**Six-rotor folding training drone**

**Who and why**
- Flying schools teach and examine pilots on a large multirotor. They need an aircraft that flies all day, travels in a van and survives beginners.
- We build specialist aircraft and sell through dealers, who also do the repairs and stock the spares.
- Volume: 1,500 a year.

**Flying**
- Carries a 10 kg training load underneath, with at least 300 mm of free height below its mount.
- Full thrust at least twice the weight with load.
- 0.4 hours in the air without load, landing with a quarter of the charge left.
- At most 21 kg ready to fly, without load.

**Size**
- Open, over the turning propellers: within 2.7 m.
- Folded: within 1.2 × 1.1 m, and 0.75 m high.

**Handling**
- One person sets it up from folded in three minutes, without tools.
- One obvious way to cut battery power, away from the propellers.
- A student can tell nose from tail at a glance.
- Propeller, leg or arm can be changed at the field with hand tools.

**Ground and weather**
- Stands on a 15° slope without tipping.
- Takes a level landing at 3 g with the load on.
- Works from −20 to 50 °C, in light rain, dust and wet grass.

The designer's answer:

**What the numbers ask for**

I budget 18.8 kg ready to fly, so take-off with the load is 28.8 kg, or 4.8 kg a rotor. Three cases size the structure:
- Full thrust: 14 kg, or 137 N, up on any pod.
- Motor torque: up to 5 N m about the vertical.
- Landing at 3 g: 28.8 × 9.81 × 3 = 848 N, or 212 N a leg.

**Propellers against the van**

Six 770 mm propellers on an 820 mm radius leave 50 mm between neighbouring tips and span 1,640 + 770 = 2,410 mm. At the 2.7 m limit they could grow to about 865 mm and would hover on less power. But with the hinge where it is, the longer arms would fold to about 1.17 m in the shorter direction, over the 1.1 m allowed.

Three propellers are right-handed and three left-handed, so their torques cancel. Folded pods lie only about 500 mm apart, so the blades must fold too. Each turns on a 6 mm shoulder screw. At 3,840 rpm a blade of about 57 g, centred 162 mm out, pulls 0.057 × 0.162 × 402² = 1.5 kN. In double shear that is 26 MPa in the screw.

**Motor and battery**

A geared motor would be smaller but adds wear and a part to service, so an outrunner drives each propeller directly.

| | Needed | Available |
|---|---|---|
| Hover at 5.5 kg, reserve included | 1.9 N m | 2.2 N m lasting |
| Full thrust, 14 kg | 4.9 N m | 5 N m peak |
| Speed | 3,840 rpm | 4,440 rpm unloaded (100 rpm/V × 44.4 V) |

At 0.0955 N m/A, 5 N m takes 52 A; the motor bears 55 A and its controller 80 A. Two 6001 bearings carry the shaft, and the upper one passes the thrust to a lip in the cast tower.

Flight without load takes about 1,700 W, so 0.4 h needs 680 Wh. A 12-cell 22 Ah pack holds 977 Wh and would land with 30% left, but only at the budgeted 18.8 kg. Six motors at 55 A draw 330 A; the pack's cells can give 550 A, and its fuse bears 400 A.

**Which way the arms fold**

Arms that fold down make a narrower package, but the pods' ends would hang only about 65 mm above the grass. I fold them sideways by 114° on a vertical M5 pin. Each lies beside its neighbour and snaps into the neighbour's clip.

The lock could be an over-centre latch. That is quicker, but it holds at one hook and shows every bit of wear. Instead, two threaded half shells close into a ring and a sleeve screws over both, wedging them on a cone. With a 5 mm pitch it is free in about four turns. If the fixed half shell carried all the thrust alone, its threaded section of about 2,700 mm³ would see 137 N × 0.44 m, or 22 MPa. An O-ring's drag is meant to keep the sleeve from unwinding; the drag it needs has to be worked out, and tested under vibration.

**Arm sections**

The inner arm is an eight-sided 6061 extrusion, 36 × 40 × 1.5 mm, whose shape also stops roll. At its outer root bolt, 137 N × 682 mm = 93 N m on a drilled section of about 1,800 mm³ gives 52 MPa. The outer arm is a 35 × 1.5 mm carbon tube. Where it leaves the fold it sees 52 N m on 1,270 mm³, or 41 MPa.

**One body for six roots**

Two carbon plates would need clamp blocks for every arm and a separate skirt against rain. One PA6-GF30 moulding gives sockets, screw columns and the bosses for the legs together, and 1,500 shots a year suit a mould.

Each arm bears on a floor land near r 95 and a roof land near r 145. At full thrust these carry nearly 2 kN each. The body therefore has a ring of bottom plate round its well, out to about r 110, and a ring of top plate outside it. Floor inside and roof outside also let a two-plate mould form the sockets without slides.

**Pods**

Base and cover are die-cast A380, 9,000 of each a year. The base needs a slide for the tube's socket and machining for bearings, stator and tube. The finned cover is the speed controller's heat sink. The bell is closed on top against rain, and channels beneath it pump cooling air.

**Legs, load and battery**

Vertical legs 208 mm apart would tip sideways at about 11°, taking the centre of mass as 520 mm up. Leaning the legs 20° gives a 582 mm track. The leg is an 18 × 1 mm carbon tube. At the cross rail it sees 212 N × 119 mm = 25 N m, or 117 MPa. Moulded fittings grip the legs by slit collars and hold rails and skids by cross screws, so a broken tube can be changed.

The cage stands on the two rails. It is laser-cut, bent 5052 sheet and holds the pack on a slide-in plate. The load bolts to four M5 nuts in its floor, close under the centre.

**Wiring through a moving joint**

Each arm's loom is 9 mm thick. Rubber bushes grip it at the fold and at the pod, and between them it is coiled inside the tube. The coil should pay out about 75 mm, of which folding takes 56 mm, so the plugs are not pulled.

Two 25 mm² main leads run close together to limit their field at the compass, which sits 124 mm ahead of centre. The anti-spark plug on the right rear leg is the isolator. Without a fuse, a short in the main leads or on the power board could start a fire, but one that blew at an overload would stop all six motors at once. The pack is therefore bought with a 400 A fuse at the root of its plus lead. It bears the motors' 330 A and blows only at a short, which in the main leads stops them anyway; to be tested with a short.

**Bought parts**

Motors, speed controllers, carbon tubes, bearings, battery, plugs, satellite receiver, radio receiver and power unit are bought.

**Assembly and service**

1. Build and close each pod on the bench.
2. Draw its loom through the tube, fold and inner arm.
3. Fit the power board, belly cover and leg frames to the body.
4. Bolt in the arms and plug them in.
5. Add the controller plate, canopy and cage.
6. Test the motors, then fit propellers balanced on the bench.

A propeller comes off with four screws.

**Check against the brief**

- Load 10 kg: to be tested on the whole load path.
- Free height 300 mm: met, 354 mm under the mount and 324 mm under the saddles.
- Thrust twice the weight: 84/31.4 = 2.7 by calculation, with the mass found below; to be tested on a sagging pack.
- 0.4 h without load: missed by calculation, and to be tested. At 21.4 kg instead of the budgeted 18.8 kg it would land with only about 15% left. With 10 kg I expect only about 12 minutes. Flying all day therefore takes several packs in turn; how many, and how they are charged, has to be worked out. The pack must grow to 25 Ah: even at 21 kg, 1,700 × (21/18.8)^1.5 × 0.4 = 803 Wh leaves 28% of its 1,110 Wh. Barely 4% more power would use that margin up, so the 1,700 W must be measured in hover before the pack is chosen.
- Mass 21 kg: missed by calculation, and to be weighed. 18.8 kg is the budget, but the pieces add up to about 20.5 kg. The leads add about 0.9 kg: some 90 g in each arm, and 1.2 m of main lead at 0.29 kg/m. That makes 21.4 kg, of which the pack is 5.1 kg. Within 21 kg, a larger pack, the contactor, the arms' fuses and the skids' added wall may weigh only 4.7 kg together. That calls for cells that hold more per kilogram and still give 330 A, and for lighter parts elsewhere; which ones has to be worked out.
- Open 2.7 m: met, 2.41 m.
- Folded size: met, about 1.09 × 0.99 m and 0.65 m high.
- Three minutes without tools: no tools needed; time to be tested.
- Power cut: one plug on a leg does it, but the distance is missed. A hand reaches it from under the propellers, so the motors must first be stopped by radio. The main leads need a contactor that a separate radio key opens from outside the propellers, and that stays locked shut in flight. What keeps it shut when its own supply or radio fails has to be worked out. Contactor, arm fuses, larger pack, stronger skids and lighter parts are not in the model that follows; they and the proofs of body and neck hold up its release.
- Nose from tail: red front pads and black rear ones; to be tested at distance.
- Field repair: met with hand tools, but an arm is slow, because canopy and controller plate must come off to reach its plug.
- 15° slope: met. Even with all the mass at the canopy's top it tips only at 23°.
- 3 g landing: the tubes hold by calculation, also at 31.4 kg, where the legs see 117 × 31.4/28.8 = 128 MPa and such carbon tubes usually bear over 300. The skids see 231 N × 182 mm on 375 mm³, or 112 MPa, and 6061-T6 yields at about 240. The moulded fittings are to be tested. All 924 N on one pad would bend the skid, so surviving beginners isn't shown: the force of their one-pad landings has to be worked out and the skid's wall sized for it.
- Weather and temperature: to be tested.

**Weak spots that stay open**

- At full thrust the arm's root may let the rotor rise about 10 mm, and the body's nose and tail sectors are not yet calculated. An arm could tear out there: they must be calculated and load-tested before the first flight.
- Wind bends the cast neck to and fro as the propeller turns; its stress must be calculated and its fatigue life tested before release.
- The main leads may turn the compass by some 6°, which the controller is to correct from the measured current; to be tested up to full current.
- Folded blades are held only by friction. If a drive in the van shakes them loose, they need a clip.
- A short in an arm's thinner leads may burn them before the pack's 400 A fuse blows. If the fuse blows first, all six motors stop in flight. Each arm therefore needs its own fuse on the power board, which clears before the pack's; it isn't in the model yet. Both are to be tested.

design.py (build123d, millimetres) builds the pieces and their assembly, and ends with product, the parts list, where each made piece names the folder of its shop programs. Its other words: bodies: what moves as one, the first standing still; joins: how the copies of a body hold; joints: a tree, each at 0 in the pose drawn; stops: copies that meet at the end of a range; cables: drawn only; order: each copy with the way it comes from, and how far; show: about six seconds of the product at work; carries: the load of its use; yearly: how many are made in a year; spec: the ratings, loads, sizes and flows of such a product; drives: what moves each axis; tools: tool points with their payload; balances: it walks, flies, swims or balances. Part 1 of 4:

FILE: design.py
"""Six-rotor folding training drone. The nose points to -y; arms are numbered anticlockwise from the front right."""

import functools
import math

from build123d import *


# ---------------------------------------------------------------- layout
WHEELBASE = 1640
ROTOR_R = WHEELBASE / 2
HINGE_R = 370
ARM_Z = 560
ARM_ANGLES = (240, 300, 0, 60, 120, 180)  # odd rotors turn anticlockwise, even ones clockwise
DRAFT = 1
CAST_DRAFT = 2.5
COVE, RIB_COVE = 1.2, 0.6  # radii in the mouldings' inside corners: between walls, and at the roots of ribs and lips
CLEAR_M3, CLEAR_M4 = 3.4, 4.5
PILOT = 2.4  # for 2.9 tapping screws

# ---------------------------------------------------------------- body; heights from the arm axes
BODY_R, BODY_TOP, BODY_BOTTOM, BODY_WALL = 166, 27, -30, 2.6
FACE_HALF, SIDE_FACE_HALF, NOTCH = 40, 32, (132, 57)
WEB, RIB, RIB_DRAFT, CELL_CORNER = 2.4, 2, 0.6, 3
CHORDS, STEP_WALL = (108.5, 123, 145), 2.4  # ribs from socket to socket, the last in nose and tail only; at the first, the web steps from bottom to top
SOCKET_STEP, SHUT_OFF = 114, 3  # an arm's socket has a floor inside this radius and a roof outside it, so that the mould needs no slides
FLOOR_GUSSETS, ROOF_GUSSETS, GUSSET_T = (85, 93, 102, 111.2), (116.8, 130, 144, 155, 164.2), 3
WELL_R, WELL_WALL, WINDOW_D, FIN_TOP = 80, 3.4, 25, 20
ROOT_BOLT_R, ROOT_BOLT_HOLE, ROOT_WASHER = (98, 138), 4.2, (12, 4.3, 1)
ROOT_LANDS, ROOT_LAND_W, ROOT_SPACER_D = ((82, 108), (126, 165)), 18, 6  # each root bolt draws the arm onto a ramped land, through a pressed-in spacer
CANOPY_SCREW_R, CANOPY_SEAT, CANOPY_WELL = 150, 37, 4.2
SEAL_WASHER, SEAL_WASHER_FITTED = (7.5, 3.1, 1.2), 0.95  # closes the slot under each canopy screw
COLUMN_R, COLUMN_TOP, COLUMN_BOTTOM = 50, 29, -8
POSTS = [(x, y) for x in (-27, 27) for y in (-141, 111)]  # hold the ends of the controller plate
BELLY_SCREW_R, BELLY_ANGLES, BELLY_T = 76, (90, 210, 330), 2.4
NOSE_W, NOSE_H, NOSE_D, NOSE_SCREW_X, NOSE_PORT_X = 90, 30, 8.5, 37, 24
GASKET_T, GASKET_GAP, GASKET_W = 3, 2.4, 4.2

# ---------------------------------------------------------------- canopy
CANOPY_WALL, SKIRT_TOP, BEVEL, STEP_LEAN = 2.2, 35, 25, 30
# Each tier is a dome (crown, radius across, radius along) inside its crease (x, y, z).
BASE_DOME = (64, 560, 560)
REAR_DOME, REAR_CREASE = (84, 262, 375), [(110, -60, 52), (114, 14, 57), (100, 45, 61), (88, 120, 48), (78, 180, 30)]
FRONT_DOME, FRONT_CREASE = (86.5, 265, 360), [(114, -180, 22), (116, -119, 38), (117, -78, 50), (117, -30, 58), (40, 36, 82)]
SPINE_DOME, SPINE_CREASE = (88, 600, 365), [(54, -180, 38), (62, 0, 85), (50, 180, 38)]

# ---------------------------------------------------------------- arms; x along the arm, from the fold
ARM_W, ARM_H, ARM_CORNER, ARM_WALL = 36, 40, 9, 1.5
LAND_T, LAND_W = 4, 7  # four lands inside the extrusion take the screws
ARM_START, SOCKET_WALL, SOCKET_PLAY, LAND_PLAY, LEAD_IN = 84, 3.8, 0.3, 0.15, 1
COLLAR_D, COLLAR_L, COLLAR_RIBS, COLLAR_APRON = 52, 11, 28, 3
FOLD_SOCKET_L, FOLD_WALL, FOLD_SCREW_X = 55, 4, (-46, -24)
FOLD_CAP_D, FOLD_CAP_Z, FOLD_CAP_H, FOLD_RIB_Z = 14, 23.2, 1.2, range(-16, 17, 8)
HINGE_Y, KNUCKLE_R, KNUCKLE_H, LUG_IN, LUG_OUT = 28, 7, 24, 24.4, 30
FOLD_ANGLE = 114
THREAD_D, THREAD_PITCH, THREAD_END, THREAD_DEPTH, THREAD_PLAY = 51, 5, 29.5, 1.4, 0.15
TONGUE_L, TONGUE_IN, TONGUE_TIP, CONE_START, CONE_R = 42, 20.3, 23.8, 35, 24.25
SPIGOT_END, NECK_R = 67, 22.5
SHELL_POCKETS, SHELL_FLOOR_R, SHELL_RIB = ((3, 6.5), (10.5, 14), (18.3, 30)), 21, 4.4  # core the outer half's thick shell out to ribs
SLEEVE_START, SLEEVE_END, SLEEVE_R, SLEEVE_NECK, SLEEVE_FLUTES, SLEEVE_TURNS = 11, 77, 28.5, 23.4, 24, 10
SLEEVE_LIP, SLEEVE_RING_X, SLEEVE_RING_BORE, SLEEVE_RING_SQUEEZE = 70.5, 73.75, 34.5, 0.3  # an O-ring in the sleeve's neck rubs on the tube
BUSH_D, BUSH_BORE, BUSH_FLANGE = 8, 5.1, 10
CLIP_PIVOT, CLIP_REACH, CLIP_T, CLIP_LUG, CLIP_H, CLIP_SWING = (2, -37), 55, 9, 12, 19.5, 144
JAW_W, JAW_T = 20, 4
TUBE_D, TUBE_WALL, TUBE_L = 35, 1.5, 398
KEY_FROM_END, KEY_HOLE = 44, 4.1  # two cross holes in one plane clock the tube in the fold and the pod on the tube
KEY_PIN, KEY_PIN_HEAD = (4, 5), 6.8  # one from each side; its head stops it level with the tube's bore, so that nothing stands in the leads' way
LOOM_D, FOLD_BUSH_SLIT = 9, 1.2  # an arm's leads in their polyurethane jacket

# ---------------------------------------------------------------- pods; from the rotor axis and the arm axis
POD_R, POD_WALL, POD_SEAM, POD_BOTTOM = 44.5, 2.5, 16, -12
VENT_W, VENTS = 6, 6  # notches in the rim let air in under the stator, and rain out
DECK_Z, TOWER_R, TOWER_BOTTOM, TOWER_TOP, LIP_T, LIP_D = 10, 18, 6, 37, 2, 24
DECK_RIB_Y, DECK_RIB_T, DECK_RIB_COVE, DECK_RIB_X, DECK_RIB_SLOPE_X = 14.5, 3, 0.8, (-41, -7), (-38, -10)  # two ribs under the deck tie the tower to the sides of the neck
SOCKET_END, SOCKET_R, EAR_X, EAR_Y, EAR_H = -102, 20.5, (-93, -75), 23.5, 9
SLIT_W, SLIT_SAW_D, SLIT_SAW_AT = 1.6, 63, (-64, 47.5)
DRUM_SCREWS, COVER_GRIP = [(27, 27), (27, -27), (-22, 31), (-22, -31)], 7
KEEPER_Y, KEEPER_WASHER, LAMP_X, LAMP_D = 17, 0.8, 28, 12
STATOR_PIN_AT, STATOR_PIN = (30, 22.5), (3, 8)  # its place as angle and radius
PHASE_SLOT, PHASE_SLOT_Y, PHASE_LEAD_D = (22, 9), 29.5, 3.2  # the stator's MR60 plug passes through the deck here
LEAD_WINDOW_W, LEAD_WINDOW_H, LEAD_WINDOW_Z = 18, 9, 5.7  # the speed controller's XT60 plug passes into the tube here
LEAD_D, THROTTLE_D, LEAD_PITCH = 4, 2, 4.5
LEAD_BUSH_X, LEAD_BUSH_W, LEAD_RIB_TOP = (-40, -33), 23, 2  # the bush's head, which a rib of the cover squeezes against the deck
DRAIN_Y, DRAIN_D = 33, 3
NECK_LUG_AT, NECK_LUG_R, NECK_LUG_H = (-41, 25.5), 6, 20
FIN_X, FIN_H, FIN_HALF = range(-32, 17, 6), 7, 25
BEARING_BORE, BEARING_D, BEARING_W = 12, 28, 8  # 6001
UPPER_SEAT, LOWER_SEAT = BEARING_D - 0.02, BEARING_D + 0.02  # the upper bearing slides through the lower one's seat
STATOR_D, STATOR_H, STATOR_Z, SLOTS, POLES = 81, 20, 17.5, 36, 42
YOKE_IN, YOKE_TOP, BELL_TOP, BELL_HUB_Z = 43, 42, 47, 37.5
FAN_CHANNELS, FAN_W, FAN_START, FAN_TOP = 12, 12, 26.5, 45  # channels under the bell's top pump air out through its rim
PILOT_D, PILOT_H, HUB_PCD = 16, 2, 24  # propeller seat
SPACER_L = TOWER_TOP - LIP_T - TOWER_BOTTOM - 2 * BEARING_W
YOKE_DOG_H, YOKE_DOG_PLAY = 1.5, 0.1  # two dogs on the magnet ring stand in two of these channels
ESC_X, ESC_SIZE, ESC_OUTLET_AT, ESC_OUTLET = -8, (48, 44, 3), (-1, 9.5), (8, 14, 7.5)  # its leads leave the potting at the outlet
PHASE_PLUG_AT, PHASE_PLUG, PHASE_NOSE, PHASE_PITCH = (-4, -17), (12, 21, 8), (7, 18, 5), 6.5  # MR60

# ---------------------------------------------------------------- propellers
# Three propellers are right-handed and three left-handed, so that their torques cancel
PROP_D, PIVOT_R, BLADE_SWING = 770, 40, 100
HUB_T, HUB_PLATE_T, HUB_END_R, HUB_MID, HUB_BLOCK_HALF, HUB_BLOCK_R = 9, 3, 10, 19, 12.5, 3.5
ROOT_R, ROOT_T, ROOT_L, WASHER_T = 14, 6, 16, 0.5
EYE_BOSS_D, EYE_H, EYE_D, EYE_BORE, EYE_GROOVE_D, EYE_GROOVE_W = 19, 8, 12, 6.03, 10.5, 2  # a brass bush is moulded into a boss in each blade's root
SHOULDER_D, SHOULDER_L, SHOULDER_THREAD, SHOULDER_SINK_D = 6, 16, 9.5, 10.5  # ISO 7379; its plain shank bears in both hub and plate
ROOT_PLAY, RING_BORE, RING_CORD, RING_GROOVE_W, RING_GROOVE_DEPTH = 0.2, 10, 2, 2.5, 1.4  # an O-ring takes up the blade's play and gives it friction
HUB_H = HUB_T + ROOT_PLAY + EYE_H + 2 * WASHER_T
SHOULDER_SINK = HUB_H + HUB_PLATE_T - SHOULDER_L
BLADE_Z = BELL_TOP + HUB_H - WASHER_T - EYE_H / 2
# From the pivot: station, leading edge, trailing edge, thickness, pitch angle, bluntness of the edges.
BLADE_ROWS = [(ROOT_L, ROOT_R, -ROOT_R, ROOT_T, 0, 1), (28, 14.5, -18, 5.7, 8, 0.55), (50, 16, -31, 5, 18, 0.08),
              (80, 17, -38, 4.8, 19.5, 0), (120, 16, -35, 4.4, 16, 0), (160, 14.5, -31, 4, 13.5, 0),
              (210, 13, -26, 3.4, 11.5, 0), (260, 11, -21, 2.8, 10, 0), (305, 9, -15, 2.2, 8.5, 0),
              (PROP_D / 2 - PIVOT_R, 6.5, -9, 1.6, 8, 0)]
BLADE_ARCH = 0.05  # the hollow of the underside, as a share of the chord
BLADE_EDGE = 0.9  # land on both edges

# ---------------------------------------------------------------- landing gear
LEG_D, LEG_WALL, LEG_LEAN, LEG_X, LEG_Y = 18, 1, 20, 104, 66
SEAT_HOLES = [(x, y) for x in (-12, 12) for y in (-17, 17)]
SEAT_T, SEAT_L, SEAT_FLOOR, SEAT_SCREW_Z = 4, 62, 6.5, (-36, -54)
CLAMP_R, CLAMP_PLAY, CLAMP_SLIT, CLAMP_EAR, CLAMP_BOLT = 12, 0.05, 1.6, 5, 15.2
SKID_D, SKID_WALL, SKID_L, SKID_Z = 20, 1.5, 546, 16
TEE_L, TEE_H, TEE_FLOOR, TEE_SCREW_Z = 36, 44, 12.5, 35
PAD_D, PAD_L, PAD_END = 32, 65, 7
RAIL_D, RAIL_WALL, RAIL_L, RAIL_Z, RAIL_SCREW_X = 16, 1.5, 312, 343, 140
RAIL_CLAMP_L, RAIL_SOCKET_END = 40, 127
HOLDER_DOWN, HOLDER_L, HOLDER_WALL, PLUG_Y = 108, 22, 2.6, 42
PLUG_W, PLUG_T, PLUG_L, PLUG_NOSE, MAIN_SOCKET_L, POLE_Y = 46, 22, 24, 14, 34, 11  # QS12
LEG_L, LEG_CHAMFER = 528, 0.4  # the chamfer leads the tube in, and clears the radius in the tee's floor

# ---------------------------------------------------------------- cage and battery
SHEET, BEND_R, NEST_PLAY = 1.5, 1.5, 0.3
EDGE_BREAK = 0.25  # brushed onto the cut edges of tray, lid and battery plate; the smaller panels are tumbled
SADDLE_TOP = RAIL_D / 2 + 3
CAGE_W, CAGE_L, CAGE_H, CAGE_Z = 184, 264, 127, RAIL_Z + SADDLE_TOP
PANEL_FLANGE, PANEL_Z, PANEL_H, PANEL_SCREW_Z, PANEL_SCREW_IN = 18, 3, 124, (19, 103), 11
LID_FLANGE, LID_SCREW_Y, LID_SCREW_Z = 16, 90, 120
SLOT_W, SLOT_PITCH = 8, 16
END_SLOT_X, END_SLOT_L, END_SLOT_ROWS = (-60, -20, 20, 60), 26, 7
SIDE_SLOT_Y, SIDE_SLOT_L, SIDE_SLOT_ROWS, SIDE_SLOT_Z = (-88, -44, 0, 44, 88), 32, 6, 21
SADDLE_X, SADDLE_HALF, SADDLE_SCREW_Y = 80, 4.5, 16
CLINCH = {3: (4.2, 6.3, 1.5), 5: (6.4, 8.7, 2)}  # hole, outside and height
THUMB_HOLE = 4.2
LOAD_POINTS = [(x, y) for x in (-76, 76) for y in (-30, 30)]  # the load is bolted under the floor, between the rails, by four M5
PACK, STRAP_Y, STRAP_W, STRAP_T = (130, 206, 107), 50, 20, 1.5  # the pack's top 16 hold its main fuse
MAT_W, MAT_T, MAT_CORNER, MAT_Y = 36, 2, 4, 82
END_PAD, END_PAD_Z, PACK_PLAY = (106, 16), 11.5, 0.5
# The pack is strapped to a plate on the bench and slid into the cage on it
SLED_W, SLED_H, SLED_WALL_W, SLED_WALL_H, SLED_RELIEF = 174, 9, 110, 20, 2
SLED_TONGUE_X, SLED_TONGUE_W, SLED_TONGUE_L = 72, 16, 3.3
DOOR_WINDOW, DOOR_WINDOW_Z = (66, 32), 81  # the pack's plug passes through it
GROMMET_X, MAIN_GROMMET_HOLE, MAIN_GROMMET_BORE, MAIN_LEAD_D, MAIN_SLEEVE_D = 13, 15, 10, 10.5, 11.5
# The main leads run side by side toward the plug holder, through a clamp that hangs from the belly cover
CRADLE_ANGLE, CRADLE_R, CRADLE_DROP, CRADLE_SIZE, CRADLE_WALL, CRADLE_SCREW_Y, CRADLE_SQUEEZE = 137, 62, 33, (10, 42), 2, 16.5, 0.5

# ---------------------------------------------------------------- electronics
POWER_BOARD_R, POWER_BOARD_T, XT60_PINS, XT60_PITCH, XT60_HOLE, MAIN_LEAD_HOLE = 52, 2, 7.65, 7.2, 2.7, 7.2
CURRENT_SENSOR = (26, 11.5, 12)
PLATE_W, PLATE_L, PLATE_T = 124, 234, 2
PLATE_NOSE_W, PLATE_NOSE_END, PLATE_NOSE_CORNER = 64, -151, 7  # a tongue carries the compass away from the main leads
CONTROLLER_W, CONTROLLER_L, CONTROLLER_T = 70, 56, 1.6
# The flight controller weighs 24 g on its four mounts, and all its modes lie above 180 Hz. The rotors turn at 30 to 38 Hz in hover and 64 Hz at most,
# so neither their unbalance nor their blades' passing meets one; the gyro's notch filters take out both.
DAMPER_D, DAMPER_END_D, DAMPER_H, DAMPER_THREAD = 10, 7.5, 12, 4
CONTROLLER_HOLES = [(x, y) for x in (-30, 30) for y in (-23, 23)]
GNSS_AT, PMU_AT, HUB_AT, RECEIVER_AT = (0, -124), (-24, 73), (22, 59), (23, 86)


# ================================================================ geometry helpers
def tan(degrees):
    return math.tan(math.radians(degrees))


def polar(angle, r, across=0.0):
    """The point r along and `across` to the left of the direction `angle`."""
    c, s = math.cos(math.radians(angle)), math.sin(math.radians(angle))
    return (r * c - across * s, r * s + across * c)


def beside(point, angle, r, across=0.0):
    x, y = polar(angle, r, across)
    return (point[0] + x, point[1] + y)


def mirrored(half):
    return [*half, *((-x, y) for x, y in reversed(half))]


def oblong(x0, x1, y0, y1):
    return [(x0, y0), (x1, y0), (x1, y1), (x0, y1)]


def hexagon(inradius):
    return [polar(a, inradius, inradius * tan(30)) for a in range(0, 360, 60)]


def inset(points, by):
    """A polygon with every side moved inward."""
    way = math.copysign(1, sum(a[0] * b[1] - b[0] * a[1] for a, b in zip(points, [*points[1:], points[0]])))
    moved = []
    for k, point in enumerate(points):
        before, here, after = Vector(points[k - 1]), Vector(point), Vector(points[(k + 1) % len(points)])
        n, m = (Vector(0, 0, way).cross(side.normalized()) for side in (here - before, after - here))
        corner = here + (n + m) * (by / (1 + n.dot(m)))
        moved.append((corner.X, corner.Y))
    return moved


def drafted(points, *heights, at=0.0, draft=DRAFT, plane=Plane.XY):
    """A polygon at the height `at`, extruded with draft to one height, or both ways to two."""
    rings = [[plane.from_local_coords((x, y, z)) for x, y in inset(points, abs(z - at) * tan(draft))] for z in sorted((at, *heights))]
    sides = [[a[k - 1], a[k], b[k], b[k - 1]] for a, b in zip(rings, rings[1:]) for k in range(len(points))]
    return Solid(Shell([Face(Wire.make_polygon(corners)) for corners in (rings[0], rings[-1], *sides)]))


def boss(radius, *heights, at=0.0, draft=DRAFT):
    """The same for a circle about Z."""
    levels = sorted((at, *heights))
    flank = [(radius - abs(z - at) * tan(draft), 0, z) for z in levels]
    return Solid.revolve(Face(Wire.make_polygon([(0, 0, levels[0]), *flank, (0, 0, levels[-1])])), 360, Axis.Z)


def rod(diameter, start, end):
    way = Vector(end) - Vector(start)
    return Solid.make_cylinder(diameter / 2, way.length, Plane(start, z_dir=way))


def drilled(diameter, start, end):
    """A blind hole with its 118 degree point."""
    way = Vector(end) - Vector(start)
    return rod(diameter, start, end).fuse(Solid.make_cone(diameter / 2, 0, diameter / 2 / tan(59), Plane(end, z_dir=way)))


def sharp_edges(shape, sense, least=20):
    """The edges at which two faces turn by more than `least` degrees: outside corners for sense 1, inside corners for -1."""
    sides, sharp = {}, []
    for face in shape.faces():
        for edge in face.edges():
            sides.setdefault(edge, []).append(face)
    for edge, faces in sides.items():
        if len(faces) == 2:
            one, other = (face.normal_at(edge @ 0.5) for face in faces)
            if one.get_angle(other) > least and sense * one.cross(other).dot(edge % 0.5) > 0:
                sharp.append(edge)
    return ShapeList(sharp)


def coved(room, *levels, radius=COVE):
    """A room that is to be cut from a moulding, with its corners rounded; those that lie at one of the heights `levels`, such as its mouth, stay."""
    return [part.fillet(radius, [edge for edge in sharp_edges(part, 1) if all(abs((edge @ 0.5).Z - z) > 0.001 for z in levels)]) for part in room.solids()]


def octagon(grow=0.0):
    """The inner arm's section, (y, z)."""
    w, h = ARM_W / 2, ARM_H / 2
    return inset(mirrored([(w - ARM_CORNER, -h), (w, ARM_CORNER - h), (w, h - ARM_CORNER), (w - ARM_CORNER, h)]), -grow)


@functools.cache
def arm_socket(floor, mouth):
    """The room for an inner arm along X: drafted, with four straight lands that seat it, and a chamfer at its mouth."""
    length = abs(mouth - floor)
    with BuildPart() as room:
        # A groove round the floor keeps its radius clear of the arm's sawn end.
        add(drafted(octagon(2 * LAND_PLAY + length * tan(0.6)), floor + RIB_COVE, at=mouth, draft=0.6, plane=Plane.YZ))
        fillet(sharp_edges(room.part, 1).filter_by_position(Axis.X, mouth + 1, floor - 1), 2 * COVE)
        fillet(room.faces().sort_by(Axis.X)[-1].edges(), RIB_COVE)
        add(drafted(octagon(-1), floor, at=floor + RIB_COVE, draft=60, plane=Plane.YZ), mode=Mode.SUBTRACT)
        with BuildSketch(Plane.YZ.offset(floor + RIB_COVE)):
            for half, width, turn in ((ARM_H / 2, 7, 0), (ARM_W / 2, 5, 90)):
                with PolarLocations(0, 2, start_angle=turn):
                    with Locations((0, -half - LAND_PLAY - 1)):
                        Trapezoid(width + 4 / tan(30), 2, 30)
        extrude(amount=mouth - floor - RIB_COVE, mode=Mode.SUBTRACT)
        add(drafted(octagon(LAND_PLAY + LEAD_IN + 1.3), mouth + LEAD_IN + 1.4, at=mouth, draft=45, plane=Plane.YZ))
    return room.part


BODY_PLAN = mirrored([polar(-60, BODY_R, -FACE_HALF), polar(-60, BODY_R, FACE_HALF), (NOTCH[0], -NOTCH[1]), (BODY_R, -SIDE_FACE_HALF),
                      (BODY_R, SIDE_FACE_HALF), NOTCH, polar(60, BODY_R, -FACE_HALF), polar(60, BODY_R, FACE_HALF)])
NOSE_Y = BODY_PLAN[0][1] + BODY_TOP * tan(DRAFT)
BETWEEN_ARMS = [a + 30 for a in ARM_ANGLES]
SEAT_BOSSES = [(sx * (LEG_X + x), sy * LEG_Y + y) for sy in (-1, 1) for sx in (1, -1) for x, y in SEAT_HOLES]
CANOPY_SCREWS = [polar(a, CANOPY_SCREW_R) for a in ARM_ANGLES]
COLUMNS = [polar(a, COLUMN_R) for a in BETWEEN_ARMS]
PLATE_SCREWS = [*COLUMNS, *POSTS]
BELLY_SCREWS = [polar(a, BELLY_SCREW_R) for a in BELLY_ANGLES]
SOCKET_TOP, SOCKET_SIDE = ARM_H / 2 + SOCKET_WALL, ARM_W / 2 + SOCKET_WALL
NOSE_LEAD, NOSE_LEAD_HOLE = (8, 6), 10  # lets the status lamp's plug, a six-pole JST GH, through
NOSE_PLANE = Plane((0, NOSE_Y, 0), x_dir=(1, 0, 0), z_dir=(0, -1, -tan(DRAFT)))


# ================================================================ body and covers
def bay(near, far, beside_arm=SOCKET_SIDE):
    """The plan between two sockets, with x midway between them."""
    a, b = (x * tan(30) - beside_arm / math.cos(math.radians(30)) for x in (near, far))
    return [(near, -a), (far, -b), (far, b), (near, a)]


def cells(near, far):
    """The same, on both sides of the radial rib, with the sharp corner broken."""
    tip, heel = bay(near, far)[2:]
    outer = [beside(tip, -90, CELL_CORNER), beside(tip, 210, CELL_CORNER), heel]
    return [[(near, side * RIB / 2), (far, side * RIB / 2), *((x, side * y) for x, y in outer)] for side in (1, -1)]


def gaps(start, ribs, end):
    return zip((start, *(rib + RIB / 2 for rib in ribs)), (*(rib - RIB / 2 for rib in ribs), end))


def socket_rooms(grow=0.0):
    """The room for an arm in the body: its inner part is open upward, its outer part downward."""
    w, h = ARM_W / 2 + SOCKET_PLAY + grow, ARM_H / 2 + SOCKET_PLAY + grow
    rooms = []
    for start, end, reach in ((ARM_START, SOCKET_STEP, ARM_H), (SOCKET_STEP, BODY_R + 4, -ARM_H)):
        closed, spread = -math.copysign(h, reach), ARM_H * tan(SHUT_OFF)
        near = (start, start - 0.8) if reach > 0 else (start + h * tan(SHUT_OFF), start - spread)
        with BuildPart() as room:
            with BuildSketch(Plane.YZ.offset(WELL_R)):
                Polygon(*mirrored([(w, closed), (w + 0.65, reach)]), align=None)
            extrude(amount=BODY_R)
            with BuildSketch(Plane.XZ):
                Polygon((near[0], closed), (end - h * tan(SHUT_OFF), closed), (end + spread, reach), (near[1], reach), align=None)
            extrude(amount=ARM_W, both=True, mode=Mode.INTERSECT)
        rooms.append(room.part)
    return rooms


def gusseted_rooms():
    """The same, less the gussets that follow the arm's chamfers and carry the lands' load to the side walls. Corners and roots are rounded."""
    flat, h = ARM_W / 2 - ARM_CORNER + SOCKET_PLAY, ARM_H / 2 + SOCKET_PLAY
    rooms = []
    for room, side, places in zip(socket_rooms(), (-1, 1), (FLOOR_GUSSETS, ROOF_GUSSETS)):
        with BuildPart() as gussets:
            # The gussets at both ends run on to the ends of the room.
            spans = [(x - GUSSET_T / 2 - 4 * (x == places[0]), x + GUSSET_T / 2 + 6 * (x == places[-1])) for x in places]
            add([drafted(oblong(*span, 2 - SOCKET_SIDE, SOCKET_SIDE - 2), side * ARM_CORNER, at=side * (h + 1)) for span in spans])
            add(drafted(mirrored([(flat, -h), (flat + h, 0), (flat, h)]), BODY_R + 10, at=WELL_R - 2, draft=0, plane=Plane.YZ), mode=Mode.SUBTRACT)
        room = room.cut(gussets.part).solid()
        corners = [edge for edge in sharp_edges(room, 1, 60) if side * (edge @ 0.5).Z > ARM_CORNER and places[0] < (edge @ 0.5).X < places[-1]]
        room = room.fillet(COVE, corners)
        beside_end = [edge for edge in sharp_edges(room, 1, 60) if (edge @ 0.5).X < ARM_START and abs((edge % 0.5).Z) > 0.9]
        rooms.append(room.fillet(RIB_COVE, beside_end) if beside_end else room)
    return rooms


def socket_lands():
    """The lands that the arm bears on."""
    with BuildPart() as lands:
        for side, land in zip((-1, 1), ROOT_LANDS):
            add(drafted(oblong(*land, -ROOT_LAND_W / 2, ROOT_LAND_W / 2), side * (ARM_H / 2 + 0.02), at=side * (ARM_H / 2 + SOCKET_PLAY), draft=80))
    return lands.part


WEB_Z, ROOT_GRIP, TIE_Z = SOCKET_TOP - WEB, SOCKET_TOP + ROOT_WASHER[2], BODY_BOTTOM + 18
TALL_BOSSES = [at for at in SEAT_BOSSES if math.hypot(*at) > CHORDS[0]]


def boss_ties(wall, low, high):
    """What ties the four outermost seat bosses to the rim, `wall` under its skin."""
    tie = [beside(max(SEAT_BOSSES), 12, *at) for at in oblong(0, 9 - wall, wall - 5, 5 - wall)]
    return [drafted([(i * x, j * y) for x, y in tie], low, at=high, draft=RIB_DRAFT) for i in (1, -1) for j in (1, -1)]


@functools.cache
def make_body(holes=True):
    """One ribbed moulding: rim, central well and six arm sockets. Inside the first chord, web and socket floors make one unbroken bottom plate; outside it, web and
    socket roofs make one unbroken top plate. The arms' moments meet in these two rings, as pull below and push above."""
    well, ribbed = WELL_R + WELL_WALL, ARM_W / 2 + 1
    inner_cells = [[polar(a, *at) for at in cell] for a in BETWEEN_ARMS for cell in cells(WELL_R, CHORDS[0] - STEP_WALL / 2)]
    outer_cells = [[polar(a, *at) for at in cell] for a in BETWEEN_ARMS
                   for span in gaps(CHORDS[0] + STEP_WALL / 2, CHORDS[1:-1] if a % 90 else CHORDS[1:], BODY_R + 4) for cell in cells(*span)]
    # The two cells behind the nose panel open upward, for the status lamp's lead.
    nose_cells = [cell for cell in outer_cells if max(y for x, y in cell) < -CHORDS[-1]]
    rim = drafted(inset(BODY_PLAN, BODY_WALL), -WEB_Z, at=BODY_TOP, draft=1.8)
    well_wall = drafted(hexagon(well + 0.5), BODY_TOP, at=-WEB_Z, draft=RIB_DRAFT)
    with BuildPart() as studs:
        with Locations(*POSTS):
            add(boss(3.4, COLUMN_TOP, at=WEB_Z + 1))
        with Locations(*CANOPY_SCREWS):
            add(boss(4.3, CANOPY_SEAT, at=SOCKET_TOP - 1))
    # Columns in the well carry the power board below and the controller plate above.
    with BuildPart() as columns:
        with PolarLocations(0, 6, start_angle=30):
            add(drafted(oblong(COLUMN_R, WELL_R + 13.5, -1.3, 1.3), COLUMN_BOTTOM + 1, FIN_TOP, draft=RIB_DRAFT))
        with Locations(*COLUMNS):
            add(boss(3.7, COLUMN_BOTTOM, COLUMN_TOP))
        with Locations(*BELLY_SCREWS):
            add(boss(3.7, BODY_BOTTOM, 8))
    with BuildPart() as bosses:
        with Locations(*TALL_BOSSES):
            add(boss(5.7, BODY_BOTTOM, at=WEB_Z + 1))
        add(boss_ties(0, TIE_Z, WEB_Z + 1))
        with Locations(*(at for at in SEAT_BOSSES if at not in TALL_BOSSES)):
            add(boss(4.8, BODY_BOTTOM, TIE_Z, at=-WEB_Z - 1))
        add([drafted(oblong(x - 3.8, x + 3.8, NOSE_Y + 1.5, NOSE_Y + 13), BODY_BOTTOM, 3.5, at=-WEB_Z - 1) for x in (-NOSE_SCREW_X, NOSE_SCREW_X)])
    with BuildPart() as tray:
        add(drafted(oblong(-200, 200, -200, 200), BODY_TOP, at=SOCKET_TOP))
        add(rim, mode=Mode.INTERSECT)
        add([well_wall, studs.part], mode=Mode.SUBTRACT)
    with BuildPart() as upper_pockets:
        add([drafted(cell, -WEB_Z, at=BODY_TOP, draft=RIB_DRAFT) for cell in (*inner_cells, *nose_cells)])
        add(rim, mode=Mode.INTERSECT)
        add([well_wall, bosses.part], mode=Mode.SUBTRACT)
    with BuildPart() as lower_pockets:
        add([drafted(cell, WEB_Z, at=BODY_BOTTOM, draft=RIB_DRAFT) for cell in outer_cells if cell not in nose_cells])
        add([drafted(cell, -SOCKET_TOP, at=BODY_BOTTOM) for cell in (*inner_cells, *nose_cells)])
        with PolarLocations(0, 6):
            add(drafted(oblong(WELL_R, SOCKET_STEP - 4, -ribbed, ribbed), -SOCKET_TOP, at=BODY_BOTTOM))
        add(drafted(inset(BODY_PLAN, BODY_WALL + 1), WEB_Z, at=BODY_BOTTOM, draft=RIB_DRAFT), mode=Mode.INTERSECT)
        add([drafted(hexagon(well), WEB_Z, at=BODY_BOTTOM, draft=-RIB_DRAFT), bosses.part], mode=Mode.SUBTRACT)
    # The tall bosses, their ties and the nose pads are hollow.
    with BuildPart() as hollows:
        add(boss_ties(2.6, TIE_Z + 2.5, BODY_TOP))
        with Locations(*TALL_BOSSES):
            add(boss(3.3, TIE_Z, at=BODY_TOP))
        add([drafted(oblong(x - 1.8, x + 1.8, NOSE_Y + 4, NOSE_Y + 11), -3.6, at=BODY_BOTTOM) for x in (-NOSE_SCREW_X, NOSE_SCREW_X)])
    with BuildPart() as body:
        add(drafted(BODY_PLAN, BODY_BOTTOM, at=BODY_TOP))
        fillet(sharp_edges(body.part, -1), BODY_WALL)
        add([studs.part, columns.part])
        add(coved(tray.part, BODY_TOP), mode=Mode.SUBTRACT)
        add([*coved(upper_pockets.part, BODY_TOP), *coved(lower_pockets.part, BODY_BOTTOM, TIE_Z)], mode=Mode.SUBTRACT)
        add(coved(drafted(hexagon(WELL_R), BODY_BOTTOM, BODY_TOP, draft=-RIB_DRAFT).cut(columns.part), BODY_BOTTOM, BODY_TOP, radius=RIB_COVE), mode=Mode.SUBTRACT)
        with Locations(*POSTS):
            add(boss(3.4, COLUMN_TOP - 11, at=WEB_Z + 1))
        with PolarLocations(0, 6):
            add(gusseted_rooms(), mode=Mode.SUBTRACT)
            add(socket_lands())
        add(coved(hollows.part, BODY_TOP, BODY_BOTTOM, radius=RIB_COVE), mode=Mode.SUBTRACT)
        # Holes for brass inserts and tapping screws.
        with Locations(*SEAT_BOSSES):
            add(rod(5, (0, 0, BODY_BOTTOM), (0, 0, BODY_BOTTOM + 8.5)).fuse(boss(2.4, BODY_BOTTOM + 15.6, at=BODY_BOTTOM + 8)), mode=Mode.SUBTRACT)
        add([rod(4, (x, y, CANOPY_SEAT), (x, y, CANOPY_SEAT - 10)) for x, y in CANOPY_SCREWS], mode=Mode.SUBTRACT)
        add([rod(PILOT, (x, y, COLUMN_BOTTOM), (x, y, COLUMN_BOTTOM + 9)) for x, y in COLUMNS], mode=Mode.SUBTRACT)
        add([rod(PILOT, (x, y, COLUMN_TOP), (x, y, COLUMN_TOP - 9)) for x, y in PLATE_SCREWS], mode=Mode.SUBTRACT)
        add([rod(PILOT, (x, y, BODY_BOTTOM), (x, y, BODY_BOTTOM + 9)) for x, y in BELLY_SCREWS], mode=Mode.SUBTRACT)
        if holes:
            add([rod(WINDOW_D, (*polar(a, WELL_R - 1), 0), (*polar(a, ARM_START + 1), 0)) for a in ARM_ANGLES], mode=Mode.SUBTRACT)
            add([rod(ROOT_BOLT_HOLE, (*polar(a, r), BODY_BOTTOM), (*polar(a, r), BODY_TOP)) for a in ARM_ANGLES for r in ROOT_BOLT_R], mode=Mode.SUBTRACT)
            add([drilled(PILOT, (x, NOSE_Y - 1, 0), (x, NOSE_Y + 10, 0)) for x in (-NOSE_SCREW_X, NOSE_SCREW_X)], mode=Mode.SUBTRACT)
            add(rod(NOSE_LEAD_HOLE, (NOSE_LEAD[0], NOSE_Y - 1, NOSE_LEAD[1]), (NOSE_LEAD[0], NOSE_Y + 5, NOSE_LEAD[1])), mode=Mode.SUBTRACT)
    return body.part


def dome(crown, across, along, half_width):
    """A cap curved both ways, on a deep foot."""
    edge = crown - across + math.sqrt(across**2 - half_width**2)
    with BuildPart() as cap:
        with BuildSketch(Plane.XZ):
            with BuildLine():
                ThreePointArc((-half_width, edge), (0, crown), (half_width, edge))
                Polyline((half_width, edge), (half_width, crown - along / 2), (-half_width, crown - along / 2), (-half_width, edge))
            make_face()
        axis = Axis((0, 0, crown - along), (1, 0, 0))
        revolve(axis=axis, revolution_arc=90)
    return cap.part.rotate(axis, -45)


def tier(crease, wall, curved=False):
    """All that lies inside a crease, with leaning sides."""
    with BuildPart() as inside:
        for level in (20, 95):
            half = [(x + (z - level) * tan(STEP_LEAN), y) for x, y, z in crease]
            points = inset(mirrored(half), wall / math.cos(math.radians(STEP_LEAN)))
            with BuildSketch(Plane.XY.offset(level)):
                if curved:
                    with BuildLine():
                        ThreePointArc(*points[:3])
                        Line(*points[2:4])
                        ThreePointArc(*points[3:])
                        Line(points[5], points[0])
                    make_face()
                else:
                    Polygon(*points, align=None)
        loft(ruled=True)
    return inside.part


@functools.cache
def canopy_form(wall=0.0):
    """The canopy as a solid lump, `wall` under its skin."""
    base = BODY_TOP + GASKET_GAP - wall
    plan = inset(BODY_PLAN, wall - 0.4)
    knee = SKIRT_TOP - wall * tan(BEVEL / 2)
    with BuildPart() as rim:
        add(drafted(plan, knee, at=base, draft=2))
        add(drafted(inset(plan, (knee - base) * tan(2)), 95, at=knee, draft=BEVEL))
    with BuildPart() as form:
        add(dome(*(size - wall for size in BASE_DOME), 185))
        for sizes, crease in ((REAR_DOME, REAR_CREASE), (FRONT_DOME, FRONT_CREASE), (SPINE_DOME, SPINE_CREASE)):
            add(dome(*(size - wall for size in sizes), 150) & tier(crease, wall, curved=crease is SPINE_CREASE))
        add(rim.part, mode=Mode.INTERSECT)
    return form.part


def make_canopy():
    with BuildPart() as room:
        add(canopy_form(CANOPY_WALL))
        with Locations(*CANOPY_SCREWS):
            add(boss(CANOPY_WELL + CANOPY_WALL, 60, at=CANOPY_SEAT, draft=-2), mode=Mode.SUBTRACT)
    with BuildPart() as canopy:
        add(canopy_form())
        fillet(sharp_edges(canopy.part, -1, 30).filter_by_position(Axis.X, 8 - NOTCH[0], NOTCH[0] - 8), CANOPY_WALL / 2)
        add(coved(room.part, BODY_TOP + GASKET_GAP - CANOPY_WALL, radius=CANOPY_WALL / 2), mode=Mode.SUBTRACT)
        with Locations(*CANOPY_SCREWS):
            add(coved(boss(CANOPY_WELL, 60, at=CANOPY_SEAT + CANOPY_WALL, draft=-2), 60, radius=RIB_COVE / 2), mode=Mode.SUBTRACT)
        # Radial slots let canopy and body shrink and swell differently.
        with BuildSketch(Plane.XY.offset(CANOPY_SEAT)):
            with PolarLocations(CANOPY_SCREW_R, 6):
                SlotOverall(CLEAR_M3 + 1.8, CLEAR_M3 + 0.4)
        extrude(amount=CANOPY_WALL, mode=Mode.SUBTRACT)
    return canopy.part


def make_canopy_gasket():
    """A flat ring with a lip that locates it inside the body's rim."""
    with BuildPart() as gasket:
        add(drafted(BODY_PLAN, GASKET_T, draft=0))
        add(drafted(inset(BODY_PLAN, BODY_WALL + 0.1), SOCKET_TOP + COVE - BODY_TOP, draft=2))
        with BuildSketch():
            Polygon(*inset(BODY_PLAN, GASKET_W), align=None)
        extrude(amount=4, both=True, mode=Mode.SUBTRACT)
    return gasket.part


def make_nose_panel():
    with BuildPart() as room:
        with BuildSketch():
            RectangleRounded(NOSE_W - 4.4, NOSE_H - 4.4, 2)
        extrude(amount=NOSE_D - 2, taper=8)
        with PolarLocations(NOSE_SCREW_X, 2):
            add(drafted(oblong(-4.9, 7, -9.5, 9.5), NOSE_D, draft=-3), mode=Mode.SUBTRACT)
    with BuildPart() as panel:
        with BuildSketch():
            RectangleRounded(NOSE_W, NOSE_H, 4)
        extrude(amount=NOSE_D, taper=8)
        add(coved(room.part, 0, radius=RIB_COVE), mode=Mode.SUBTRACT)
        with PolarLocations(NOSE_SCREW_X, 2):
            add(coved(drafted(oblong(-3.7, 4, -8, 8), 2, at=NOSE_D, draft=3), NOSE_D, radius=RIB_COVE), mode=Mode.SUBTRACT)
        with BuildSketch():
            SlotOverall(18, 6)
            with Locations((NOSE_PORT_X, 0)):
                SlotOverall(13, 7, rotation=90)
            with Locations((-NOSE_SCREW_X, 0), (NOSE_SCREW_X, 0)):
                Circle(CLEAR_M3 / 2)
        extrude(amount=NOSE_D, mode=Mode.SUBTRACT)
    return panel.part


CRADLE = Rot(0, 0, CRADLE_ANGLE) * Pos(CRADLE_R, 0, -CRADLE_DROP)  # from the body's underside to the middle of the clamped leads
CRADLE_SEAT = (2 * MAIN_SLEEVE_D - CRADLE_SQUEEZE, MAIN_SLEEVE_D - CRADLE_SQUEEZE)
CRADLE_SCREWS, CRADLE_EAR = [(0, -CRADLE_SCREW_Y), (0, CRADLE_SCREW_Y)], 2.5


def lead_seat(grow=0.0):
    """The room for both main leads, along x."""
    with BuildPart() as seat:
        with BuildSketch(Plane.YZ):
            SlotOverall(*(size + 2 * grow for size in CRADLE_SEAT))
        extrude(amount=CRADLE_SIZE[0], both=True)
    return seat.part


def cradle_plan():
    return oblong(-CRADLE_SIZE[0] / 2, CRADLE_SIZE[0] / 2, -CRADLE_SIZE[1] / 2, CRADLE_SIZE[1] / 2)


def cradle_hollow(grow=0.0):
    return drafted(inset(cradle_plan(), CRADLE_WALL - grow), CRADLE_DROP, at=CRADLE_SEAT[1] / 2 + CRADLE_WALL - grow, draft=-DRAFT)


def make_belly_cover():
    """A hollow cradle hangs from it for the main leads."""
    with BuildPart() as cradle:
        add(drafted(cradle_plan(), CRADLE_DROP - 1, draft=-DRAFT))
        add([lead_seat(), *(rod(PILOT, (x, y, 0), (x, y, CRADLE_DROP / 2)) for x, y in CRADLE_SCREWS)], mode=Mode.SUBTRACT)
    with BuildPart() as cover:
        add(drafted(hexagon(WELL_R + 2.4), -BELLY_T))
        add(drafted(hexagon(WELL_R), 3, draft=3))
        # The lip's outer root is small enough to clear the well's edge.
        fillet(sharp_edges(cover.part, -1), RIB_COVE / 2)
        add(coved(drafted(hexagon(WELL_R - 1.6), 3, draft=-3), 3), mode=Mode.SUBTRACT)
        add(CRADLE * cradle.part)
        fillet(sharp_edges(cover.part, -1).filter_by_position(Axis.Z, -BELLY_T - 0.1, 0.1 - BELLY_T), COVE)
        add([CRADLE * room for room in coved(cradle_hollow(), CRADLE_DROP)], mode=Mode.SUBTRACT)
        with BuildSketch():
            with Locations(*BELLY_SCREWS):
                Circle(CLEAR_M3 / 2)
            with Locations((-GROMMET_X, 0), (GROMMET_X, 0)):
                Circle(MAIN_GROMMET_HOLE / 2)
        extrude(amount=-BELLY_T, mode=Mode.SUBTRACT)
    return cover.part


def make_lead_clamp():
    """Screwed up against the cradle, it squeezes both main leads."""
    with BuildPart() as clamp:
        add(lead_seat(CRADLE_EAR))
        add(drafted(cradle_plan(), -CRADLE_EAR, draft=SHUT_OFF))
        add(drafted(cradle_plan(), -CRADLE_DROP, draft=SHUT_OFF), mode=Mode.INTERSECT)
        add([lead_seat(), *(rod(CLEAR_M3, (x, y, 0), (x, y, -CRADLE_EAR)) for x, y in CRADLE_SCREWS)], mode=Mode.SUBTRACT)
    return clamp.part


PLATE_WINDOWS = [((0, -39), 56, 0), ((0, 39), 56, 0), ((-53, 0), 30, 90), ((53, 0), 30, 90)]
PLATE_WINDOW_W, PLATE_CORNER = 10, 18
PLATE_BOLT_WAYS = [polar(a, ROOT_BOLT_R[0]) for a in ARM_ANGLES if a % 180]  # an arm's bolt is drawn out through these


def plate_outline():
    with BuildSketch() as outline:
        RectangleRounded(PLATE_W, PLATE_L, PLATE_CORNER)
        RectangleRounded(PLATE_NOSE_W, -PLATE_NOSE_END, PLATE_NOSE_CORNER, align=(Align.CENTER, Align.MAX))
        fillet([outline.vertices().sort_by_distance((side * PLATE_NOSE_W / 2, -PLATE_L / 2, 0))[0] for side in (1, -1)], PLATE_NOSE_CORNER)
    return outline.sketch


def make_controller_plate():
    with BuildPart() as plate:
        with BuildSketch():
            add(plate_outline())
            for middle, length, turn in PLATE_WINDOWS:
                with Locations(middle):
                    SlotOverall(length, PLATE_WINDOW_W, rotation=turn, mode=Mode.SUBTRACT)
            with Locations(*PLATE_SCREWS, *CONTROLLER_HOLES):
                Circle(CLEAR_M3 / 2, mode=Mode.SUBTRACT)
            with Locations(*PLATE_BOLT_WAYS):
                Circle(PLATE_WINDOW_W / 2, mode=Mode.SUBTRACT)
        extrude(amount=PLATE_T)
    return plate.part


def make_power_board():
    with BuildPart() as board:
        with BuildSketch():
            Polygon(*hexagon(POWER_BOARD_R), align=None)
            with Locations(*COLUMNS):
                Circle(1.6, mode=Mode.SUBTRACT)
            with Locations(*(polar(a, POWER_BOARD_R - XT60_PINS, side * XT60_PITCH / 2) for a in ARM_ANGLES for side in (1, -1))):
                Circle(XT60_HOLE / 2, mode=Mode.SUBTRACT)
            with Locations((-GROMMET_X, 0), (GROMMET_X, 0)):
                Circle(MAIN_LEAD_HOLE / 2, mode=Mode.SUBTRACT)
        extrude(amount=POWER_BOARD_T)
    return board.part


def make_flight_controller():
    with BuildPart() as board:
        with BuildSketch():
            Rectangle(CONTROLLER_W, CONTROLLER_L)
            with Locations(*CONTROLLER_HOLES):
                Circle(1.6, mode=Mode.SUBTRACT)
        extrude(amount=CONTROLLER_T)
    return board.part


# ================================================================ arms
ARM_END = HINGE_R - FOLD_WALL
SIDES = (0, 90, 180, 270)


def arm_bore():
    """The hollow of the inner arm's section, (y, z)."""
    corners, points = octagon(-ARM_WALL), []
    for k, (side, half) in enumerate(((0, ARM_W / 2), (90, ARM_H / 2), (180, ARM_W / 2), (270, ARM_H / 2))):
        land = [(half - ARM_WALL, -LAND_W / 2 - 0.5), (half - LAND_T, 0.5 - LAND_W / 2), (half - LAND_T, LAND_W / 2 - 0.5), (half - ARM_WALL, LAND_W / 2 + 0.5)]
        points += [corners[2 * k + 1], *(polar(side, *corner) for corner in land), corners[(2 * k + 2) % 8]]
    return points


def make_inner_arm():
    """Built where it lies: x is the distance from the aircraft's centre."""
    with BuildPart() as arm:
        with BuildSketch(Plane.YZ.offset(ARM_START)):
            Polygon(*octagon(), align=None)
            Polygon(*arm_bore(), align=None, mode=Mode.SUBTRACT)
        extrude(amount=ARM_END - ARM_START)
        add([rod(ROOT_BOLT_HOLE, (r, 0, -ARM_H), (r, 0, ARM_H)) for r in ROOT_BOLT_R], mode=Mode.SUBTRACT)
        add([rod(ROOT_SPACER_D - 0.02, (r, 0, 0), (r, 0, ARM_H)) for r in ROOT_BOLT_R], mode=Mode.SUBTRACT)
        add([rod(3, (HINGE_R + x, 0, 0), (HINGE_R + x, *polar(a, ARM_H))) for x in FOLD_SCREW_X for a in SIDES], mode=Mode.SUBTRACT)
    return arm.part


def make_root_collar():
    """Its apron closes the socket's mouth under the arm"""
    half = ARM_W / 2 + 1
    with BuildPart() as collar:
        with BuildSketch():
            Circle(COLLAR_D / 2)
            with PolarLocations(COLLAR_D / 2 + 0.4, COLLAR_RIBS):
                Circle(1.3, mode=Mode.SUBTRACT)
        extrude(amount=COLLAR_L)
        add(drafted(oblong(-half, half, BODY_BOTTOM, -ARM_CORNER - 3), -COLLAR_APRON))
        with BuildSketch():
            Polygon(*octagon(-0.4), align=None)
        extrude(amount=COLLAR_L, both=True, mode=Mode.SUBTRACT)
    return collar.part


HINGE = (0, HINGE_Y)
FIN_L = 9.5
STOP_TIP = beside(HINGE, FOLD_ANGLE, FIN_L, KNUCKLE_R + 0.03)
CLIP_OPEN = 180 + CLIP_SWING
FOLD_SKIN = 3.9  # from the inner arm to the outside of its socket, under the screw heads
FOLD_CAP_X, KEY_PIN_X, KEY_PIN_Z = sum(FOLD_SCREW_X) / 2, FOLD_WALL + KEY_FROM_END, TUBE_D / 2 - TUBE_WALL + KEY_PIN[1]

def helical_groove(root, width, mouth, share, middles, side, rounded=False):
    """Right-hand grooves along X with 30 degree flanks, `width` wide at the radius `root`; each crosses y = side at one of `middles`."""
    lip, radius = width / 2 + abs(mouth - root) * tan(30), width / 2 / tan(30)
    foot = (root + radius / 2, 0.75 * width) if rounded else (root, width / 2)
    with BuildSketch(Plane.XZ) as section:
        with BuildLine():
            Polyline(foot, (mouth, lip), (mouth, -lip), (foot[0], -foot[1]))
            if rounded:
                ThreePointArc((foot[0], -foot[1]), (root, 0), foot)
            else:
                Line((foot[0], -foot[1]), foot)
        make_face()
    groove = Solid.sweep(section.sketch.face(), Edge.make_helix(THREAD_PITCH, share * THREAD_PITCH, root), is_frenet=True).rotate(Axis.Z, -180 * share)
    return [Plane((x - share * THREAD_PITCH / 2, 0, 0), x_dir=(0, side, 0), z_dir=(1, 0, 0)) * groove for x in middles]


def thread_grooves(side):
    """The thread that the lock sleeve runs on, where it crosses the half shell on one side of the arm. Its root is one full radius."""
    middles = [SLEEVE_START + n * THREAD_PITCH / 2 for n in range(side > 0, 9, 2)]
    return helical_groove(THREAD_D / 2 - THREAD_DEPTH, 1, THREAD_D / 2 + 0.5, 0.56, middles, side, rounded=True)


# From the half shells' tips back to their thread: (x, radius).
SHELL_CONE = [(TONGUE_L, TONGUE_TIP), (CONE_START, CONE_R), (THREAD_END + 1.2, CONE_R), (THREAD_END, THREAD_D / 2)]


@functools.cache
def make_fold_inner(holes=True):
    """Socket for the inner arm, two hinge lugs, the threaded tongue and the clip's lug."""
    lug = [(-13, -12), (-0.3, -12), (-0.3, 5), (9, 21), (9, 33), (5, 37), (-13, 37), (-17, 33), (-17, 20), (-13, 12)]
    pockets = [[(-14.5, 33), (-14.5, 28.5), (-7, 28.5), (-5.5, 33)], [(-14.5, 26.5), (-14.5, 20.5), (-12.5, 16), (-6, 24), (-7, 26.5)],
               [(-10.5, 14.5), (-10.5, 12), (-2.5, 12), (-2.5, 21), (-4.5, 22)], [(-0.5, 9.5), (6.5, 22), (5, 22.8), (-0.5, 20.8)]]
    flange = [(-26, 0), (-25.4, 16), (-14, 26), (19.5, 26), (19.5, -26), (-14, -26), (-25.4, -16)]
    plate = drafted(oblong(-FOLD_WALL, 0, -LUG_OUT, LUG_OUT), -LUG_OUT, LUG_OUT, draft=0.6)
    web_tip, web_heel, web_foot = Vector(STOP_TIP) - (3, 0.6), Vector(-9, 21), (-FOLD_WALL, 18)
    back = CLIP_PIVOT[1] + CLIP_T / 2
    clip_lug = [(-FOLD_WALL, -20), (-FOLD_WALL, back + 3.5), (-7, back + 2.5), (-7, back), (CLIP_PIVOT[0], back), beside(CLIP_PIVOT, CLIP_OPEN, 0, CLIP_T / 2 - 0.5),
                beside(CLIP_PIVOT, CLIP_OPEN, 2, CLIP_T / 2), beside(CLIP_PIVOT, CLIP_OPEN, 9, CLIP_T / 2), beside(CLIP_PIVOT, CLIP_OPEN, 9, CLIP_T / 2 + 2.5), (3, back + 3), (0, back + 4.5), (0, -20)]
    # The tongue carries the arm's moment into the flange, and both its roots are rounded.
    with BuildPart() as tongue:
        with BuildSketch():
            Polygon((-1, TONGUE_IN), (TONGUE_L, TONGUE_IN + TONGUE_L * tan(0.6)), *SHELL_CONE, (-1, THREAD_D / 2), align=None)
        revolve(axis=Axis.X)
        add(plate)
        fillet(sharp_edges(tongue.part, -1, 60), COVE)
        split(bisect_by=Plane.XZ.offset(0.1), keep=Keep.TOP)
        add(plate)
        add(drafted(flange, TONGUE_L, at=-FOLD_WALL, draft=0, plane=Plane.YZ), mode=Mode.INTERSECT)
        add(thread_grooves(-1), mode=Mode.SUBTRACT)
    with BuildPart() as ribs:
        add([drafted(oblong(10, 40, z - 1.1, z + 1.1), -21, at=-2, draft=0.7, plane=Plane.YZ) for z in FOLD_RIB_Z])
        with BuildSketch():
            Polygon((-20, 17), (-3, 17), (-3, 20), (-9, 24), (STOP_TIP[0] - 1.5, STOP_TIP[1] - 1.2), (-16, 32), (-20, 23), align=None)
        extrude(amount=LUG_IN, both=True, mode=Mode.INTERSECT)
    with BuildPart() as fold:
        add([drafted(inset(lug, -3 * tan(2)), side * LUG_OUT, at=side * (LUG_IN - 3), draft=2) for side in (1, -1)])
        add(drafted([(-2, -20), (20, -20), (20, 40), (-20, 40), (-20, 12), (-2, 12)], LUG_IN, at=-LUG_IN, draft=0), mode=Mode.SUBTRACT)
        add([drafted(octagon(FOLD_SKIN + 0.33), -FOLD_SOCKET_L, at=-2, draft=0.6, plane=Plane.YZ), ribs.part])
        with Locations((FOLD_CAP_X, 0)):
            add([boss(FOLD_CAP_D / 2, side * (ARM_H / 2 + FOLD_SKIN + FOLD_CAP_H), at=side * FOLD_CAP_Z, draft=10) for side in (1, -1)])
        # The web between the lugs is the stop at full fold; if it is forced, the pod comes to lie on the neighbour's tongue.
        with BuildSketch():
            Polygon((-1, 8), (-1, 19), beside(HINGE, FOLD_ANGLE, 0, KNUCKLE_R), STOP_TIP, web_tip, web_heel, web_foot, (-FOLD_WALL, 8), align=None)
        extrude(amount=LUG_IN + 0.5, both=True)
        with BuildSketch():
            Polygon((-FOLD_WALL, web_heel.Y), web_heel, web_heel + (web_heel - web_tip) / 4, web_foot, align=None)
        extrude(amount=FOLD_RIB_Z[-1], both=True)
        # The roots of ribs, web, lugs and caps are rounded; the ribs' short ends stay as they are.
        roots = sharp_edges(fold.part, -1, 40).filter_by_position(Axis.X, -FOLD_SOCKET_L, web_heel.X - 0.2)
        fillet([edge for edge in roots if edge.length > (3 if (edge @ 0.5).Y > web_heel.Y - 0.5 else 10)], RIB_COVE)
        add(tongue.part)
        for side in (1, -1):
            for outline, floor in (*((pocket, LUG_OUT - 2.6) for pocket in pockets), *((oblong(-10.5, -2.5, y, y + 8.5), LUG_IN - 0.6) for y in (-9.5, 1))):
                add(coved(drafted(outline, side * floor, at=side * LUG_OUT, draft=3), side * LUG_OUT, radius=RIB_COVE), mode=Mode.SUBTRACT)
        add(rod(2 * KNUCKLE_R + 0.6, (*HINGE, -LUG_IN), (*HINGE, LUG_IN)), mode=Mode.SUBTRACT)
        add(drafted(clip_lug, -CLIP_LUG, CLIP_LUG))
        with Locations(CLIP_PIVOT):
            add(boss(5, -CLIP_LUG, CLIP_LUG))
            add(boss(2.05, -CLIP_LUG, CLIP_LUG, draft=-0.6), mode=Mode.SUBTRACT)
        add(rod(BUSH_D - 0.1, (*HINGE, -LUG_OUT), (*HINGE, LUG_OUT)), mode=Mode.SUBTRACT)
        add(arm_socket(-FOLD_WALL, -FOLD_SOCKET_L - 1), mode=Mode.SUBTRACT)
        add(rod(WINDOW_D, (-FOLD_WALL - 1, 0, 0), (1, 0, 0)), mode=Mode.SUBTRACT)
        if holes:
            add([rod(CLEAR_M3, (x, 0, 0), (x, *polar(a, LUG_OUT))) for x in FOLD_SCREW_X for a in SIDES], mode=Mode.SUBTRACT)
    return fold.part


def knuckle_relief():
    """Thins the wall behind the knuckle."""
    return drafted([(15, -9.3), (19.6, -4), (19.6, 4), (15, 9.3)], 8, at=-1, draft=2, plane=Plane.YZ)


@functools.cache
def make_fold_outer(reamed=True):
    """Socket for the carbon tube, the other threaded half shell, and the knuckle with its stop fin."""
    spigot, at_tip = TONGUE_IN - 0.05, TONGUE_IN - 0.05 + TONGUE_L * tan(0.6)
    bore, start, window = TUBE_D / 2 + 0.05, 0.2, WINDOW_D / 2
    with BuildPart() as fold:
        # The neck before the thread lets the sleeve screw on by two thirds of a turn more, to take up play.
        with BuildSketch():
            Polygon((start, 0), (start, NECK_R), (SLEEVE_START - 1.9, NECK_R), (SLEEVE_START + 1, THREAD_D / 2), *reversed(SHELL_CONE), (TONGUE_L + 3, at_tip - 1), (TONGUE_L + 3, 0), align=None)
        revolve(axis=Axis.X)
        split(bisect_by=Plane.XZ.offset(-0.1), keep=Keep.BOTTOM)
        add(thread_grooves(1), mode=Mode.SUBTRACT)
        with BuildPart(mode=Mode.SUBTRACT):
            add([drafted(oblong(SLEEVE_START - 1, TONGUE_L + 4, *span), -LUG_OUT, LUG_OUT, draft=-DRAFT) for span in SHELL_POCKETS])
            add(rod(2 * SHELL_FLOOR_R, (0, 0, 0), (SPIGOT_END, 0, 0)), mode=Mode.SUBTRACT)
            Box(2 * SPIGOT_END, 2 * THREAD_D, SHELL_RIB, mode=Mode.SUBTRACT)
        with BuildSketch():
            Polygon((start, 0), (start, spigot - LEAD_IN), (start + LEAD_IN, spigot), (TONGUE_L, at_tip), (SPIGOT_END, at_tip - 0.2), (SPIGOT_END, 0), align=None)
        revolve(axis=Axis.X)
        with Locations(HINGE):
            add(boss(KNUCKLE_R, -KNUCKLE_H, KNUCKLE_H))
        add(drafted(oblong(start, 4.2, 6, HINGE_Y), -KNUCKLE_H + 1, KNUCKLE_H - 1))
        add(drafted(oblong(0, FIN_L, HINGE_Y + KNUCKLE_R - 3.2, HINGE_Y + KNUCKLE_R - 0.01), -KNUCKLE_H + 1, KNUCKLE_H - 1))
        with Locations(HINGE):
            add(boss(BUSH_BORE / 2 - 0.35, -KNUCKLE_H, KNUCKLE_H, draft=-0.6), mode=Mode.SUBTRACT)
        if reamed:
            add(rod(BUSH_BORE + 0.1, (*HINGE, -KNUCKLE_H), (*HINGE, KNUCKLE_H)), mode=Mode.SUBTRACT)
        add(knuckle_relief(), mode=Mode.SUBTRACT)
        # The seat is drafted; six straight lands centre the tube, which is bonded and pinned. The window's lip is round for the leads.
        with BuildPart(mode=Mode.SUBTRACT):
            with BuildSketch() as seat:
                Polygon((-1, 0), (-1, window + 2), (start, window + 2), (start, window), (FOLD_WALL, window), (FOLD_WALL, bore + 0.1), (SPIGOT_END, bore + 0.1 + SPIGOT_END * tan(0.5)),
                        (SPIGOT_END, 0), align=None)
                fillet(seat.vertices().sort_by_distance((start, window, 0))[0], 1.5)
            revolve(axis=Axis.X)
            with BuildSketch(Plane.YZ.offset(FOLD_WALL)):
                with PolarLocations(bore + 0.6, 6, start_angle=30):
                    Rectangle(2, 3)
                Circle(bore, mode=Mode.SUBTRACT)
            extrude(amount=SPIGOT_END, mode=Mode.SUBTRACT)
            add(Solid.make_cone(bore + LEAD_IN, bore - 0.1, LEAD_IN + 0.1, Plane((SPIGOT_END, 0, 0), z_dir=(-1, 0, 0))))
        if reamed:
            add(rod(KEY_PIN[0], (KEY_PIN_X, 0, -LUG_OUT), (KEY_PIN_X, 0, LUG_OUT)), mode=Mode.SUBTRACT)
            add([Solid.make_cone(KEY_PIN_HEAD / 2, 0, KEY_PIN_HEAD / 2, Plane((KEY_PIN_X, 0, side * KEY_PIN_Z), z_dir=(0, 0, -side))) for side in (1, -1)], mode=Mode.SUBTRACT)
    return fold.part
